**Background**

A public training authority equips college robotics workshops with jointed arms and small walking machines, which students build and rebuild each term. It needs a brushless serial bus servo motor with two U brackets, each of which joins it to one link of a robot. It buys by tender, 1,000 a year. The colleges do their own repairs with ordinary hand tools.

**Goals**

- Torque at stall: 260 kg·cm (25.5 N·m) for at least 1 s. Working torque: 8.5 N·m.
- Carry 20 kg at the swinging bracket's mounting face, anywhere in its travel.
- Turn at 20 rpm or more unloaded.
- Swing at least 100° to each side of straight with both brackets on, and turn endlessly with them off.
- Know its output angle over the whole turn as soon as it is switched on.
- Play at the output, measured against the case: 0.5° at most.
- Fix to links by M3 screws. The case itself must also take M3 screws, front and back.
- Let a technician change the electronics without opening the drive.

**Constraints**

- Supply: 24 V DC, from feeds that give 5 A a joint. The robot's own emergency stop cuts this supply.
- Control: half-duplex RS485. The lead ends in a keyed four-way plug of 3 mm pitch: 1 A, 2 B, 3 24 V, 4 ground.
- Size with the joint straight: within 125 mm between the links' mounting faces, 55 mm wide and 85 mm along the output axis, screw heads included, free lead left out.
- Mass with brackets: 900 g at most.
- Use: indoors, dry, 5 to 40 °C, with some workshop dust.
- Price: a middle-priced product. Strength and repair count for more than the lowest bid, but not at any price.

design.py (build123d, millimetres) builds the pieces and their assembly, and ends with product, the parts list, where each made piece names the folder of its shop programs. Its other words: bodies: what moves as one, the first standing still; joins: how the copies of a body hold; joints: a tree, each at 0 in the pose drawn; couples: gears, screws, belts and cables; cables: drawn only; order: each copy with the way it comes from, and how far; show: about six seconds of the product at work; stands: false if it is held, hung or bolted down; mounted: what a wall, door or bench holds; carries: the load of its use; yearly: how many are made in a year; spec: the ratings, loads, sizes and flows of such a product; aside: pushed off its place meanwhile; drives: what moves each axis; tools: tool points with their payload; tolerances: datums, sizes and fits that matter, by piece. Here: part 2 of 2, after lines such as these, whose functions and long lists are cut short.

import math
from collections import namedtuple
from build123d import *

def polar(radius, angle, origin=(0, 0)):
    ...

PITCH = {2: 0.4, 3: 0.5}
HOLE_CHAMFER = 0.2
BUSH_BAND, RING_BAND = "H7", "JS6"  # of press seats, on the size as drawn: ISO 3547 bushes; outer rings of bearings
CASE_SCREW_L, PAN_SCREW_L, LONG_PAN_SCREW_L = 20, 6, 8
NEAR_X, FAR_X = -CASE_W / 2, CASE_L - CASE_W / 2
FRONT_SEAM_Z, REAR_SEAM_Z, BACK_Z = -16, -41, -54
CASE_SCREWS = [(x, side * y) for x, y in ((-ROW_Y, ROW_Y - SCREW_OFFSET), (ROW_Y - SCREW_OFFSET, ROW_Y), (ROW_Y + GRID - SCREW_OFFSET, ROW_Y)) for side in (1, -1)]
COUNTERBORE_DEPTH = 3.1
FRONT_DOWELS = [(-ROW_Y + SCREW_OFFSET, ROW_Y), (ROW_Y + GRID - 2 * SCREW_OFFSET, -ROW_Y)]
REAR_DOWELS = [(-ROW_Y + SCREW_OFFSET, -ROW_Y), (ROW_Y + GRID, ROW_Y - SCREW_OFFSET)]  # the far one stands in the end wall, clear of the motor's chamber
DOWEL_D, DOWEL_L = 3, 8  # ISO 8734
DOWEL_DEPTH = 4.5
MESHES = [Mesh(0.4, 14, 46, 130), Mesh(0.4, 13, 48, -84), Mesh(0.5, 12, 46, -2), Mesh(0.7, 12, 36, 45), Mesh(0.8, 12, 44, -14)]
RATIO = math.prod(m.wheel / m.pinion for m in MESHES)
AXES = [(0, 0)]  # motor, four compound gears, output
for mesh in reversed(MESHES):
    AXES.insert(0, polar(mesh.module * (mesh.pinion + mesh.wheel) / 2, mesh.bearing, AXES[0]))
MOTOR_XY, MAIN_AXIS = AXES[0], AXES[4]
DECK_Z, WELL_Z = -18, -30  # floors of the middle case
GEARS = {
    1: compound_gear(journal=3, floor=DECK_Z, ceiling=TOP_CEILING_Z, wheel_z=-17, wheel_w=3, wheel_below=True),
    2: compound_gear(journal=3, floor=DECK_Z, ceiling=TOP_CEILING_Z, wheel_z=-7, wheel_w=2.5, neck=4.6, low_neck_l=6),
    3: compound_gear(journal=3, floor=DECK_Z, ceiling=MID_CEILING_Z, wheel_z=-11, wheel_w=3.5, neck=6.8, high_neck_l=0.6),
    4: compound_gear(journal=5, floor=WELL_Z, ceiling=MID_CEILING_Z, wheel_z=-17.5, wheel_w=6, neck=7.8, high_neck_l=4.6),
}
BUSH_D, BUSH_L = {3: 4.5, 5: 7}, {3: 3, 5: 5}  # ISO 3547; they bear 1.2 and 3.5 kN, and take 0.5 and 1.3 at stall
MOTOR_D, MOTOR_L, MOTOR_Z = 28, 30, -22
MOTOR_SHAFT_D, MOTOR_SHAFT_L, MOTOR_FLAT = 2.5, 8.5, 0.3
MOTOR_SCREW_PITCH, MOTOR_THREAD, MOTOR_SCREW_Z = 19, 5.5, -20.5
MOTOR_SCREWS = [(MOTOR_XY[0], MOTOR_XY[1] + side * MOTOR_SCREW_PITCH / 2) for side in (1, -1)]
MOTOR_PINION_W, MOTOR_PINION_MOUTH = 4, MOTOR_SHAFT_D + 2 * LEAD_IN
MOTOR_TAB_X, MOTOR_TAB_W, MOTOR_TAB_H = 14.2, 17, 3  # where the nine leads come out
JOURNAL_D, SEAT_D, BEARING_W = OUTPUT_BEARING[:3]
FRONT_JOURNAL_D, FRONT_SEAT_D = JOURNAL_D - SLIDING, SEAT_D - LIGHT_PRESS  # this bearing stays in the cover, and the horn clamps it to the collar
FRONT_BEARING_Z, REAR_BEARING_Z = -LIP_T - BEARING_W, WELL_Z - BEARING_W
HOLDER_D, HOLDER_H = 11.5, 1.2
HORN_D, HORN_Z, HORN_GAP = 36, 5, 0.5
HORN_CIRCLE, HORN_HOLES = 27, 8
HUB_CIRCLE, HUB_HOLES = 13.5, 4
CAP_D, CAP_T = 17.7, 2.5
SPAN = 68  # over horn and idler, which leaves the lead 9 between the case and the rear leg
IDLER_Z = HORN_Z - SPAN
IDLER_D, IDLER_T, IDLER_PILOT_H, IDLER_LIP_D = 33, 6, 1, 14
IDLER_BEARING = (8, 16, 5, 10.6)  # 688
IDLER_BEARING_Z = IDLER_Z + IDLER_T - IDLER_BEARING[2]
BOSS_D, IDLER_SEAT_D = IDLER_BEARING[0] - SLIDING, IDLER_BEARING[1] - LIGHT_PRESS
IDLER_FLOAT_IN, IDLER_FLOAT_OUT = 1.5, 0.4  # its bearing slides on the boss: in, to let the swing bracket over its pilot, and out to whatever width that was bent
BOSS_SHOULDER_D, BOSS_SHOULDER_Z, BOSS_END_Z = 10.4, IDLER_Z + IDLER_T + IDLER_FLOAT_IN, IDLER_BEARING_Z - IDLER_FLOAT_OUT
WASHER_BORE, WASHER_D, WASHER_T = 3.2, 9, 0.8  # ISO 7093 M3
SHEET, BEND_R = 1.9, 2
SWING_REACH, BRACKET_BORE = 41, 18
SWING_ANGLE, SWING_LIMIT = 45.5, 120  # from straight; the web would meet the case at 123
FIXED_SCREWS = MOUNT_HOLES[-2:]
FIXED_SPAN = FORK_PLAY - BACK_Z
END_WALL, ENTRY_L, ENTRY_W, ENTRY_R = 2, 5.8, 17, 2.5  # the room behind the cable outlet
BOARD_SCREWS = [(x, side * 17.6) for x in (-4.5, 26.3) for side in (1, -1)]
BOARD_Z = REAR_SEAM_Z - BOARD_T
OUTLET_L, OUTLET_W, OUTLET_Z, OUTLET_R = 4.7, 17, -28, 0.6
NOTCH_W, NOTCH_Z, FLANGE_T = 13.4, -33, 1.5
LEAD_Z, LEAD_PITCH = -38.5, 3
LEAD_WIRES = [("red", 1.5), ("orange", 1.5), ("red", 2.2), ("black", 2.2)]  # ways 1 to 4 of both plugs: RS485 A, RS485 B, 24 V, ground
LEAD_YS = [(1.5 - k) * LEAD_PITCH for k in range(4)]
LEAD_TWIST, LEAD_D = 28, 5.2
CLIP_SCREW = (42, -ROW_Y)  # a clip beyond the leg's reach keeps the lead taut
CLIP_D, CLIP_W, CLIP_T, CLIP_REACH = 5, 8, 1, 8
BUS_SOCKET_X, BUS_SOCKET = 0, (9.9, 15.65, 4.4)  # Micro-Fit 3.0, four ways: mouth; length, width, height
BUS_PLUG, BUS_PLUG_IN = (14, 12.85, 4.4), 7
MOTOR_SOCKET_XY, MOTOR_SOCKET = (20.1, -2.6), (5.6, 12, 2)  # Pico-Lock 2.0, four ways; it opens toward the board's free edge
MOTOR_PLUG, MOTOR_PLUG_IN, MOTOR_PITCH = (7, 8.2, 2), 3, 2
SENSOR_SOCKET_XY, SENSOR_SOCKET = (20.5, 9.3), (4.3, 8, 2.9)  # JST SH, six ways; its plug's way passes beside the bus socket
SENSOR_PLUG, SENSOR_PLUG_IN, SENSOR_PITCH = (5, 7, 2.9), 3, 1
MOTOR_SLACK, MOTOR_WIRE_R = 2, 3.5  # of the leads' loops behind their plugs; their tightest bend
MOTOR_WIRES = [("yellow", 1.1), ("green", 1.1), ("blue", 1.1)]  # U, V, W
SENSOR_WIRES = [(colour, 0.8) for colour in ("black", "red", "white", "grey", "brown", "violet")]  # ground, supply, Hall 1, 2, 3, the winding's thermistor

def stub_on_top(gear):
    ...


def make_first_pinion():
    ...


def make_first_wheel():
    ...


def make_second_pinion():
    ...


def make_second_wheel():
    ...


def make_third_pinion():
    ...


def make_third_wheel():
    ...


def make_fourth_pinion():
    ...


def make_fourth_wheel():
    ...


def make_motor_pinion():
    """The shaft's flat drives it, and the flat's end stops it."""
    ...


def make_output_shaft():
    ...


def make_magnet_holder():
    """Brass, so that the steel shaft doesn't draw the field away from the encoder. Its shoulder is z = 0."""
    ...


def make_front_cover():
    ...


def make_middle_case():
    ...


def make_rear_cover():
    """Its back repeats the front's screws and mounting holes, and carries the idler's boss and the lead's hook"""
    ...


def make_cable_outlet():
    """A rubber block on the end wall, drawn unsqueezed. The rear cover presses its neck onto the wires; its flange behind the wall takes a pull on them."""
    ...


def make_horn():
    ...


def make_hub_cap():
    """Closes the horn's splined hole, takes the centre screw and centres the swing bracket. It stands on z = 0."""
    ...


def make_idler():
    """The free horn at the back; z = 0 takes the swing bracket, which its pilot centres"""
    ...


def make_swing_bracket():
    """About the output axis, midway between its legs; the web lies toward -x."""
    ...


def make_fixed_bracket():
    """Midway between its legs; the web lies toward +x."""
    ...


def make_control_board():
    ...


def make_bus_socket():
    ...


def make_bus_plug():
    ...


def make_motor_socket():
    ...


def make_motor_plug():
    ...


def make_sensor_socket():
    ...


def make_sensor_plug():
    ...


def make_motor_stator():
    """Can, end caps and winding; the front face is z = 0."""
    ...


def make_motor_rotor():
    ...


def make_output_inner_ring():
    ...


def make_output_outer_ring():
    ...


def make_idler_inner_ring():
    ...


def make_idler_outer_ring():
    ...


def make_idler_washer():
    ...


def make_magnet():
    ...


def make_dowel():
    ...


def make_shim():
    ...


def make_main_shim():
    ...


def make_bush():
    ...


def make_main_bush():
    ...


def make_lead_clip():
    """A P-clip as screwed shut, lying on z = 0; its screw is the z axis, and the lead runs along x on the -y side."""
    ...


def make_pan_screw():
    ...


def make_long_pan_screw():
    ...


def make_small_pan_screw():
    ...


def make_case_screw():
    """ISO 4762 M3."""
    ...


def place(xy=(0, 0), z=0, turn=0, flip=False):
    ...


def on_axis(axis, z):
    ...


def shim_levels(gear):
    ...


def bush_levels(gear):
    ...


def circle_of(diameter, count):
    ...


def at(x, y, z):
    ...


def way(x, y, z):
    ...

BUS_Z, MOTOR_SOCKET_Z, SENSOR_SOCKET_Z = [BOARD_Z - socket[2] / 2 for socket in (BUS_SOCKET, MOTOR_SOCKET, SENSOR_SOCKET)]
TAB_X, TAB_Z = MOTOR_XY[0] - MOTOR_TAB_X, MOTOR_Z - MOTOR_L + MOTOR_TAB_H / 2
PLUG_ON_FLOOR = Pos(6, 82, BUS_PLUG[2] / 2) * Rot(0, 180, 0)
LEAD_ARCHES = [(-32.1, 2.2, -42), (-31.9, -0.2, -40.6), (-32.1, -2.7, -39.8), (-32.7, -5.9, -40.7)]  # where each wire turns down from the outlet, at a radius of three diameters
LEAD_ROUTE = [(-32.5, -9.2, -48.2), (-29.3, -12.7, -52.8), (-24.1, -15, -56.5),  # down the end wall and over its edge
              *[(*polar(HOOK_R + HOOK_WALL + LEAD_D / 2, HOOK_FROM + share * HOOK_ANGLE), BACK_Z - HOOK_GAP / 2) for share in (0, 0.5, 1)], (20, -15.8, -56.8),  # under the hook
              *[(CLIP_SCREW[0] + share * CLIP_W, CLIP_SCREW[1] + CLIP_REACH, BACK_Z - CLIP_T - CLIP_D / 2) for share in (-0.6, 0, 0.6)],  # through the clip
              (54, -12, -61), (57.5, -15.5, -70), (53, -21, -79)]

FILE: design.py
LEAD_BUNDLE = [(1.5, 265), (1.4, 335), (1.3, 173), (1.5, 68)]  # radius and angle of each wire in the twisted lead
LEAD_FAN = 16  # untwisted before the plug


def through(points):
    """The entry of a cable on the case, from points and directions in the product's frame."""
    return [["case", [round(v, 3) for v in point], [round(v, 4) for v in Vector(heading).normalized()]] for point, heading in points]


def lead_wire(k):
    y, out, plug_end = LEAD_YS[k], way(-1, 0, 0), BUS_PLUG_IN - BUS_PLUG[0]
    inner_x, flange_x = BUS_SOCKET_X + plug_end, NEAR_X + END_WALL + FLANGE_T
    rise, run = LEAD_Z - BUS_Z, inner_x - flange_x
    steepest = 2 * math.atan2(rise, run)
    points = [(at(inner_x, y, BUS_Z), out), (at(inner_x - run / 2, y, BUS_Z + rise / 2), way(-math.cos(steepest), 0, math.sin(steepest))),
              (at(flange_x, y, LEAD_Z), out), (at(NEAR_X - OUTLET_L, y, LEAD_Z), out)]
    fan, ahead = (PLUG_ON_FLOOR * Pos(plug_end - LEAD_FAN, 0, -1.5)).position, PLUG_ON_FLOOR.x_axis.direction
    middle = Spline(*[Vector(at(*p)) for p in LEAD_ROUTE], fan - ahead * LEAD_PITCH, fan)
    chord = (Vector(at(*LEAD_ARCHES[k])) - Vector(points[-1][0])).normalized()
    points.append((at(*LEAD_ARCHES[k]), chord * (2 * chord.dot(Vector(out))) - Vector(out)))
    (radius, angle), side = LEAD_BUNDLE[k], Vector(way(0, 0, 1))
    steps = round(6 * middle.length / LEAD_TWIST)
    for step in range(steps + 1):
        along = middle % (step / steps)
        side = (side - along * side.dot(along)).normalized()
        offset = side.rotate(Axis((0, 0, 0), along), angle + 60 * step) * radius
        points.append((middle @ (step / steps) + offset, along + along.cross(offset) * (2 * math.pi / LEAD_TWIST)))
    return through(points + [((PLUG_ON_FLOOR * Pos(plug_end, y, 0)).position, ahead)])


def motor_wire(k):
    """From the motor's end cap round a corner over its socket, and back in a loop into the plug."""
    x, plug_y = MOTOR_SOCKET_XY[0] + (0.5 - k) * MOTOR_PITCH, MOTOR_SOCKET_XY[1] + MOTOR_PLUG_IN - MOTOR_PLUG[0]
    radius, loop = MOTOR_WIRE_R + k * MOTOR_PITCH, (MOTOR_SOCKET_Z - TAB_Z) / 2
    y, turn_y, out, down, up = MOTOR_SOCKET_XY[1] + radius, plug_y - MOTOR_SLACK, way(-1, 0, 0), way(0, -1, 0), way(0, 1, 0)
    return through([(at(TAB_X, y, TAB_Z), out), (at(x + radius, y, TAB_Z), out), (at(x, y - radius, TAB_Z), down), (at(x, turn_y, TAB_Z), down),
                    (at(x, turn_y - loop, TAB_Z + loop), way(0, 0, 1)), (at(x, turn_y, MOTOR_SOCKET_Z), up), (at(x, plug_y, MOTOR_SOCKET_Z), up)])


def sensor_wire(k):
    """From the motor's end cap over its socket, and back in a loop into the plug."""
    y, plug_x = SENSOR_SOCKET_XY[1] + (k - 2.5) * SENSOR_PITCH, SENSOR_SOCKET_XY[0] + SENSOR_PLUG_IN - SENSOR_PLUG[0]
    loop, turn_x, out, back = (SENSOR_SOCKET_Z - TAB_Z) / 2, plug_x - MOTOR_SLACK, way(-1, 0, 0), way(1, 0, 0)
    tab_y = MOTOR_XY[1] + MOTOR_TAB_W / 2 - (len(SENSOR_WIRES) - 0.5 - k) * SENSOR_PITCH
    return through([(at(TAB_X, tab_y, TAB_Z), out), (at(turn_x, y, TAB_Z), out), (at(turn_x - loop, y, TAB_Z + loop), way(0, 0, 1)),
                    (at(turn_x, y, SENSOR_SOCKET_Z), back), (at(plug_x, y, SENSOR_SOCKET_Z), back)])


if __name__ == "__main__":
    pan, long_pan, small_pan, case_screw = make_pan_screw(), make_long_pan_screw(), make_small_pan_screw(), make_case_screw()
    inner, outer, dowel, bus_plug = make_output_inner_ring(), make_output_outer_ring(), make_dowel(), make_bus_plug()
    shim, main_shim, bush, main_bush = make_shim(), make_main_shim(), make_bush(), make_main_bush()
    assembly = Compound(children=[
        place() * make_middle_case(),  # Middle case-1
        place() * make_front_cover(),  # Front cover-1
        place() * make_rear_cover(),  # Rear cover-1
        *[place(xy, z) * dowel for z, dowels in ((FRONT_SEAM_Z - DOWEL_DEPTH, FRONT_DOWELS), (REAR_SEAM_Z + DOWEL_DEPTH - DOWEL_L, REAR_DOWELS)) for xy in dowels],  # Dowel
        *[place(xy, -COUNTERBORE_DEPTH, 17 * k) * case_screw for k, xy in enumerate(CASE_SCREWS)],  # Case screw
        *[place(xy, BACK_Z + COUNTERBORE_DEPTH, flip=True) * case_screw for xy in CASE_SCREWS],  # Case screw
        place(MOTOR_XY, MOTOR_Z) * make_motor_stator(),  # Motor stator-1
        on_axis(0, MOTOR_Z) * make_motor_rotor(),  # Motor rotor-1
        on_axis(0, MOTOR_Z + MOTOR_SHAFT_L - MOTOR_PINION_W) * make_motor_pinion(),  # Motor pinion-1
        on_axis(1, 0) * make_first_pinion(),  # First pinion-1
        on_axis(1, GEARS[1].wheel_z) * make_first_wheel(),  # First wheel-1
        on_axis(2, 0) * make_second_pinion(),  # Second pinion-1
        on_axis(2, GEARS[2].wheel_z) * make_second_wheel(),  # Second wheel-1
        on_axis(3, 0) * make_third_pinion(),  # Third pinion-1
        on_axis(3, GEARS[3].wheel_z) * make_third_wheel(),  # Third wheel-1
        on_axis(4, 0) * make_fourth_pinion(),  # Fourth pinion-1
        on_axis(4, GEARS[4].wheel_z) * make_fourth_wheel(),  # Fourth wheel-1
        *[place(AXES[gear], z) * shim for gear in (1, 2, 3) for z in shim_levels(gear)],  # Shim
        *[place(AXES[gear], z) * bush for gear in (1, 2, 3) for z in bush_levels(gear)],  # Bush
        *[place(MAIN_AXIS, z) * main_shim for z in shim_levels(4)],  # Main shim
        *[place(MAIN_AXIS, z) * main_bush for z in bush_levels(4)],  # Main bush
        on_axis(5, 0) * make_output_shaft(),  # Output shaft-1
        *[place(z=z) * inner for z in (FRONT_BEARING_Z, REAR_BEARING_Z)],  # Output inner ring
        *[place(z=z) * outer for z in (FRONT_BEARING_Z, REAR_BEARING_Z)],  # Output outer ring
        place(z=REAR_BEARING_Z) * make_magnet_holder(),  # Magnet holder-1
        place(z=REAR_BEARING_Z - HOLDER_H - HOLE_CHAMFER) * make_magnet(),  # Magnet-1
        on_axis(5, 0) * make_horn(),  # Horn-1
        on_axis(5, HORN_Z) * make_hub_cap(),  # Hub cap-1
        on_axis(5, IDLER_Z) * make_idler(),  # Idler-1
        place(z=IDLER_BEARING_Z) * make_idler_inner_ring(),  # Idler inner ring-1
        place(z=IDLER_BEARING_Z) * make_idler_outer_ring(),  # Idler outer ring-1
        place(z=BOSS_END_Z - WASHER_T) * make_idler_washer(),  # Idler washer-1
        place(z=HORN_Z - SPAN / 2, turn=SWING_ANGLE) * make_swing_bracket(),  # Swing bracket-1
        place(z=-FIXED_SPAN / 2) * make_fixed_bracket(),  # Fixed bracket-1
        *[place(xy, HORN_Z + SHEET, 25 * k) * pan for k, xy in enumerate(circle_of(HORN_CIRCLE, HORN_HOLES))],  # Pan screw
        *[place(xy, IDLER_Z - SHEET, flip=True) * pan for xy in circle_of(HORN_CIRCLE, HORN_HOLES)],  # Pan screw
        *[place(xy, MOTOR_SCREW_Z) * pan for xy in MOTOR_SCREWS],  # Pan screw
        place(z=BOSS_END_Z - WASHER_T, flip=True) * pan,  # Pan screw-19
        place(z=HORN_Z + CAP_T, turn=-10) * long_pan,  # Long pan screw-1
        *[place(xy, SHEET, 50 - 30 * k) * long_pan for k, xy in enumerate(FIXED_SCREWS)],  # Long pan screw
        *[place(xy, -FIXED_SPAN - SHEET, flip=True) * long_pan for xy in FIXED_SCREWS],  # Long pan screw
        place(CLIP_SCREW, BACK_Z - 2 * CLIP_T, flip=True) * long_pan,  # Long pan screw-6
        *[place(xy, HORN_Z + CAP_T, 45) * small_pan for xy in circle_of(HUB_CIRCLE, HUB_HOLES)],  # Small pan screw
        *[place(xy, BOARD_Z, flip=True) * small_pan for xy in BOARD_SCREWS],  # Small pan screw
        place(z=BOARD_Z) * make_control_board(),  # Control board-1
        place((BUS_SOCKET_X, 0), BUS_Z) * make_bus_socket(),  # Bus socket-1
        place((BUS_SOCKET_X, 0), BUS_Z) * bus_plug,  # Bus plug-1
        PLUG_ON_FLOOR * bus_plug,  # Bus plug-2
        place(MOTOR_SOCKET_XY, MOTOR_SOCKET_Z, 90) * make_motor_socket(),  # Motor socket-1
        place(MOTOR_SOCKET_XY, MOTOR_SOCKET_Z, 90) * make_motor_plug(),  # Motor plug-1
        place(SENSOR_SOCKET_XY, SENSOR_SOCKET_Z) * make_sensor_socket(),  # Sensor socket-1
        place(SENSOR_SOCKET_XY, SENSOR_SOCKET_Z) * make_sensor_plug(),  # Sensor plug-1
        place() * make_cable_outlet(),  # Cable outlet-1
        place(CLIP_SCREW, BACK_Z, flip=True) * make_lead_clip(),  # Lead clip-1
    ])


def copies(name, first, last):
    return [f"{name}-{k}" for k in range(first, last + 1)]


def put(names, heading, travel):
    return {"put": names if isinstance(names, list) else [names], "from": heading, "travel": travel}


def bearing(k):
    return [f"Output inner ring-{k}", f"Output outer ring-{k}"]


def made(name, material, finish):
    return {name: {"folder": name.lower().replace(" ", "_"), "material": material, "finish": finish}}


def seat_band(xy, z, d, band):
    return {"at": [round(v, 3) for v in (*xy, z)], "d": d, "size": band}


FRONT, BACK = way(0, 0, 1), way(0, 0, -1)
STAGES = {1: "First", 2: "Second", 3: "Third", 4: "Fourth"}
GEAR_BODIES = ["motor", *[f"{name.lower()} gear" for name in STAGES.values()], "output"]
PINIONS = ["Motor pinion-1", *[f"{name} pinion-1" for name in STAGES.values()]]
SHIMS, BUSHES = [*copies("Shim", 1, 6), *copies("Main shim", 1, 2)], [*copies("Bush", 1, 6), *copies("Main bush", 1, 2)]
DECK_SHIMS, COVER_SHIMS, DECK_BUSHES, COVER_BUSHES = SHIMS[::2], SHIMS[1::2], BUSHES[::2], BUSHES[1::2]
WHEELS = [*[f"{name} wheel-1" for name in STAGES.values()], "Output shaft-1"]
SOCKETS = ["Bus socket-1", "Motor socket-1", "Sensor socket-1"]
CASE_ALLOY, GEAR_STEEL = "aluminium 7075-T6", "case-hardening steel 16MnCr5"
BUSH_STRIP = "mild steel strip with sintered bronze and PTFE lining"
MOTOR = "brushless DC motor 28 x 30, 24 V, 2.8 ohm, 11600 rpm, 20 mNm/A, 4 poles, 2.5 mm D shaft, with Hall sensors for 3.3 V and a 10k thermistor in the winding"
VOLTS, MOTOR_OHMS, MOTOR_RPM = 24, 2.8, 11600
STALL_AMPS, STALL_TORQUE = 4.2, 25.5
PAYLOAD = 20  # kg at the swing bracket's web; that asks the working torque, a third of stall

product = {
    "name": "Brushless serial bus servo, 24 V, 260 kg cm, with U brackets",
    "yearly": 1000,
    "pieces": {
        **made("Front cover", CASE_ALLOY, "black anodised aluminium"),
        **made("Middle case", CASE_ALLOY, "black anodised aluminium"),
        **made("Rear cover", CASE_ALLOY, "black anodised aluminium"),
        **{name: entry for gear in PINIONS + WHEELS for name, entry in made(gear[:-2], GEAR_STEEL, "steel").items()},
        **made("Magnet holder", "brass C360", "brass"),
        **made("Horn", "stainless steel 420", "stainless steel"),  # from bar that is sold hardened and tempered
        **made("Hub cap", "stainless steel 303", "stainless steel"),
        **made("Idler", "stainless steel 303", "stainless steel"),
        **made("Swing bracket", "stainless steel 304, quarter-hard", "stainless steel"),  # annealed, its web would yield at stall
        **made("Fixed bracket", "stainless steel 304", "stainless steel"),
        **made("Cable outlet", "rubber NBR", "black rubber"),
        **made("Control board", "FR4", "green plastic"),
        "Motor stator": {"bought": MOTOR, "material": "steel", "finish": "steel", "grams": 68,
                         "threads": [{"male": False, "d": 3, "pitch": PITCH[3], "from": [0, y, 0], "to": [0, y, -MOTOR_THREAD]} for y in (MOTOR_SCREW_PITCH / 2, -MOTOR_SCREW_PITCH / 2)]},
        "Motor rotor": {"bought": MOTOR, "material": "steel", "finish": "steel", "grams": 17},
        "Output inner ring": {"bought": "BEARING 6902"},
        "Output outer ring": {"bought": "BEARING 6902"},
        "Idler inner ring": {"bought": "BEARING 688"},
        "Idler outer ring": {"bought": "BEARING 688"},
        "Magnet": {"bought": "MAGNET 6x2.5"},  # magnetised across its diameter
        "Dowel": {"bought": "hardened dowel pin 3 m6 x 8, steel, ISO 8734", "material": "hardened steel, 60 HRC", "finish": "ground steel", "grams": 0.44},
        "Shim": {"bought": "shim ring 3 x 6 x 0.5, steel, DIN 988", "material": "steel strip, cold rolled", "finish": "steel", "grams": 0.08},
        "Main shim": {"bought": "shim ring 5 x 10 x 0.5, steel, DIN 988", "material": "steel strip, cold rolled", "finish": "steel", "grams": 0.23},
        "Bush": {"bought": "wrapped composite bush 3 x 4.5 x 3", "material": BUSH_STRIP, "finish": "tin-plated steel", "grams": 0.2},
        "Main bush": {"bought": "wrapped composite bush 5 x 7 x 5", "material": BUSH_STRIP, "finish": "tin-plated steel", "grams": 0.71},
        "Idler washer": {"bought": "large washer ISO7093 M3, 9 x 0.8, stainless steel", "material": "stainless steel", "finish": "stainless steel", "grams": 0.35},
        "Case screw": {"bought": f"ISO4762 M3x{CASE_SCREW_L}", "finish": "stainless steel"},
        "Pan screw": {"bought": f"ISO7045 M3x{PAN_SCREW_L}", "finish": "nickel"},
        "Long pan screw": {"bought": f"ISO7045 M3x{LONG_PAN_SCREW_L}", "finish": "nickel"},
        "Small pan screw": {"bought": f"ISO7045 M2x{PAN_SCREW_L}", "finish": "nickel"},
        "Bus socket": {"bought": "Micro-Fit 3.0 board socket, 4 ways, side entry, 8 A", "material": "nylon", "finish": "black plastic", "grams": 1.1},
        "Bus plug": {"bought": "Micro-Fit 3.0 crimp plug, 4 ways, keyed, 8 A", "material": "nylon", "finish": "black plastic", "grams": 1},
        "Motor socket": {"bought": "Pico-Lock 2.0 board socket, 4 ways, side entry, 6.5 A", "material": "nylon", "finish": "black plastic", "grams": 0.3},
        "Motor plug": {"bought": "Pico-Lock 2.0 crimp plug, 4 ways, keyed, 6.5 A", "material": "nylon", "finish": "white plastic", "grams": 0.2},
        "Sensor socket": {"bought": "JST SH 1.0 board socket, 6 ways, side entry, 1 A", "material": "nylon", "finish": "white plastic", "grams": 0.15},
        "Sensor plug": {"bought": "JST SH 1.0 crimp plug, 6 ways, keyed, 1 A", "material": "nylon", "finish": "white plastic", "grams": 0.1},
        "Lead clip": {"bought": "nylon P-clip 5 mm, 8 wide, M3, black", "material": "pa6", "finish": "black plastic", "grams": 0.3},
    },
    "bodies": {
        "case": ["Middle case-1"],
        "output": ["Output shaft-1", *copies("Output inner ring", 1, 2), "Magnet holder-1", "Magnet-1", "Horn-1", "Hub cap-1", "Swing bracket-1", "Idler-1", "Idler outer ring-1",
                   *copies("Pan screw", 1, 16), "Long pan screw-1", *copies("Small pan screw", 1, 4)],
        **{GEAR_BODIES[gear]: [PINIONS[gear], WHEELS[gear - 1], DECK_SHIMS[gear - 1], COVER_SHIMS[gear - 1]] for gear in GEARS},
        "motor": ["Motor rotor-1", "Motor pinion-1"],
    },
    "joins": [
        *[[name, "Middle case-1", "press"] for name in (*copies("Dowel", 1, 4), *DECK_BUSHES)],
        *[[name, "Front cover-1", "press"] for name in (*COVER_BUSHES, "Output outer ring-1")],  # the ring with retaining compound, which keeps it when the cover is warm
        *[[name, "Output shaft-1", "press"] for name in ("Output inner ring-2", "Horn-1")],
        *[[WHEELS[gear - 1], PINIONS[gear], "press"] for gear in GEARS],  # with retaining compound; the stub's teeth carry the torque
        ["Motor pinion-1", "Motor rotor-1", "glue"],  # retaining compound; the flat carries the torque
        ["Magnet holder-1", "Output shaft-1", "glue"],
        ["Magnet-1", "Magnet holder-1", "glue"],
        ["Idler outer ring-1", "Idler-1", "press"],  # with retaining compound
        *[[name, "Control board-1", "solder"] for name in SOCKETS],
        ["Bus plug-1", "Bus socket-1", "press"],  # sprung contacts and a latch hold it
        ["Motor plug-1", "Motor socket-1", "press"],  # sprung contacts and two side locks hold it
        ["Sensor plug-1", "Sensor socket-1", "press"],  # sprung contacts hold it
    ],
    "tolerances": {
        "Front cover": {"features": [seat_band((0, 0), FRONT_BEARING_Z + BEARING_W / 2, FRONT_SEAT_D, RING_BAND),
                                     *[seat_band(AXES[gear], size.ceiling + BUSH_L[size.journal] / 2, BUSH_D[size.journal], BUSH_BAND) for gear, size in GEARS.items()]]},
        "Middle case": {"features": [seat_band(AXES[gear], size.floor - BUSH_L[size.journal] / 2, BUSH_D[size.journal], BUSH_BAND) for gear, size in GEARS.items()]},
        "Idler": {"features": [seat_band((0, 0), IDLER_T - IDLER_BEARING[2] / 2, IDLER_SEAT_D, RING_BAND)]},
    },
    "joints": [
        # The output has no stop and turns endlessly without the swing bracket; the range is the one that the controller is set to with it
        {"name": "output", "type": "hinge", "on": "case", "moves": "output", "at": at(0, 0, 0), "axis": BACK, "range": [SWING_ANGLE - SWING_LIMIT, SWING_ANGLE + SWING_LIMIT]},
        *[{"name": GEAR_BODIES[k], "type": "hinge", "on": "case", "moves": GEAR_BODIES[k], "at": at(*AXES[k], DECK_Z), "axis": BACK} for k in (4, 3, 2, 1, 0)],
    ],
    "couples": [{"follows": GEAR_BODIES[k], "drive": GEAR_BODIES[k + 1], "ratio": -MESHES[k].wheel / MESHES[k].pinion, "between": [PINIONS[k], WHEELS[k]]} for k in (4, 3, 2, 1, 0)],
    "drives": [{"joint": "output", "by": ["Motor stator-1", "Motor rotor-1"], "rated": STALL_TORQUE / 3, "peak": STALL_TORQUE, "speed": round(6 * MOTOR_RPM / RATIO), "brake": False}],
    "tools": [{"on": "Swing bracket-1", "at": at(*polar(-SWING_REACH, SWING_ANGLE), HORN_Z - SPAN / 2), "payload_kg": PAYLOAD}],
    "carries": [{"on": ["Swing bracket-1"], "newtons": round(9.81 * PAYLOAD)}],
    # Rails: 24 V, 4.2 A at most, from the robot's supply by the thick red and black wires, the bus plug, J1 and the 5 A fuse F1. The stop button is the robot's, outside.
    #   D1 clamps surges at 42 V, under the 50 V of the capacitors and the 60 V of the bridge; D2 holds the inlet of U8 at 30 V. C13 and C14 bear 3.2 A of ripple, and take 0.6 at the working torque.
    #   12 V, 50 mA, from U8, for U9 and the gate drivers U4 to U6; 3.3 V, 40 mA, from U9, for the controller, encoder, transceiver and Hall sensors.
    # Motor: bridge Q1 to Q6 over the shunt R10, which the amplifier U7 reads by a Kelvin pair, 4.2 A at most, by J2 and the yellow, green and blue wires.
    #   Above 27 V the controller brakes by shorting the winding, so a falling load can't pump up the rail. It cuts the drive after 2 s of stall, or at 110 C in the winding.
    # Hall sensors and the winding's thermistor: controller inputs, by J3 and the six thin wires. Output encoder U2 and the bridge's thermistor: on the board.
    # RS485: transceiver U3, by J1 and the thin red and orange wires; the TVS array D3 at J1 guards both lines, and passes -7 to 12 V. There is no brake and no fan.
    "cables": [
        *[{"d": d, "finish": f"{colour} plastic", "through": lead_wire(k)} for k, (colour, d) in enumerate(LEAD_WIRES)],
        *[{"d": d, "finish": f"{colour} plastic", "through": motor_wire(k)} for k, (colour, d) in enumerate(MOTOR_WIRES)],
        *[{"d": d, "finish": f"{colour} plastic", "through": sensor_wire(k)} for k, (colour, d) in enumerate(SENSOR_WIRES)],
    ],
    # The teeth are greased before the front cover goes on, and every screw goes in with thread locker.
    "order": [
        {"put": ["Middle case-1"]},
        put(["Dowel-1", "Dowel-2", *DECK_BUSHES], FRONT, 25),
        put(["Dowel-3", "Dowel-4"], BACK, 10),
        {"group": "motor", "steps": [{"put": ["Motor stator-1", "Motor rotor-1"]}, put("Motor pinion-1", FRONT, 10)]},
        put("@motor", BACK, 35),
        put(copies("Pan screw", 17, 18), FRONT, 30),
        put(DECK_SHIMS, FRONT, 20),  # each on a dab of grease
        {"group": "shaft", "steps": [{"put": ["Output shaft-1"]}, put(bearing(2), BACK, 10), put("Magnet holder-1", BACK, 10), put("Magnet-1", BACK, 10)]},
        put("@shaft", FRONT, 40),
        *[step for gear in (4, 1, 3, 2) for step in (
            {"group": GEAR_BODIES[gear], "steps": [{"put": [PINIONS[gear]]}, put(WHEELS[gear - 1], FRONT if stub_on_top(gear) else BACK, 20)]},
            put("@" + GEAR_BODIES[gear], FRONT, 40))],
        put(COVER_SHIMS, FRONT, 15),
        {"group": "cover", "steps": [{"put": ["Front cover-1"]}, put(bearing(1), BACK, 20), put(COVER_BUSHES, BACK, 20)]},
        put("@cover", FRONT, 30),
        put(copies("Case screw", 1, 6), FRONT, 30),
        put("Horn-1", FRONT, 10),  # pressed on while a sleeve, through the open bay, backs the shaft's inner end
        {"group": "board", "steps": [{"put": ["Control board-1"]}, put(SOCKETS, BACK, 10), put("Bus plug-1", way(-1, 0, 0), 20)]},
        put(["@board", "Cable outlet-1"], BACK, 20),  # the lead comes made up with its outlet, and is plugged in on the bench, so it needs no slack inside
        put(copies("Small pan screw", 5, 8), BACK, 15),
        put("Motor plug-1", way(0, -1, 0), 25),
        {"put": ["Sensor plug-1"], "path": [[v * (SENSOR_PLUG_IN + 1) for v in way(-1, 0, 0)], [v * 15 for v in BACK]]},
        put("Rear cover-1", BACK, 20),
        put(copies("Case screw", 7, 12), BACK, 30),
        put("Lead clip-1", BACK, 10),  # round the lead, which is laid under the hook and drawn taut
        put("Long pan screw-6", BACK, 15),
        {"group": "idler", "steps": [{"put": ["Idler-1"]}, put(["Idler inner ring-1", "Idler outer ring-1"], FRONT, 10)]},
        put("@idler", BACK, 10),
        {**put("Swing bracket-1", way(*polar(-1, SWING_ANGLE), 0), 60),
         "aside": {name: [v * IDLER_FLOAT_IN for v in FRONT] for name in ("Idler-1", "Idler inner ring-1", "Idler outer ring-1")}},
        put("Idler washer-1", BACK, 10),
        put("Pan screw-19", BACK, 15),
        put("Hub cap-1", FRONT, 10),
        put([*copies("Small pan screw", 1, 4), "Long pan screw-1", *copies("Pan screw", 1, 8)], FRONT, 15),
        put(copies("Pan screw", 9, 16), BACK, 15),
        put("Fixed bracket-1", way(1, 0, 0), 20),
        put(copies("Long pan screw", 2, 3), FRONT, 15),
        put(copies("Long pan screw", 4, 5), BACK, 15),
        put("Bus plug-2", [0, 0, 1], 10),  # already on the lead
    ],
    "show": [{"move": {"output": SWING_ANGLE}, "seconds": 1}, {"move": {"output": SWING_ANGLE + 90}, "seconds": 1.2},
             {"move": {"output": SWING_ANGLE + SWING_LIMIT}, "seconds": 1}, {"move": {"output": SWING_ANGLE + 45}, "seconds": 1.2}, {"move": {"output": 0}, "seconds": 1.6}],
    "stands": False,
    "mounted": ["Fixed bracket-1"],  # by its web, on a link of the robot
    "spec": {"grams": 800, "volts": VOLTS, "watts": round(VOLTS * STALL_AMPS), "loads": [{"joint": "output", "newton_metres": STALL_TORQUE}]},
}
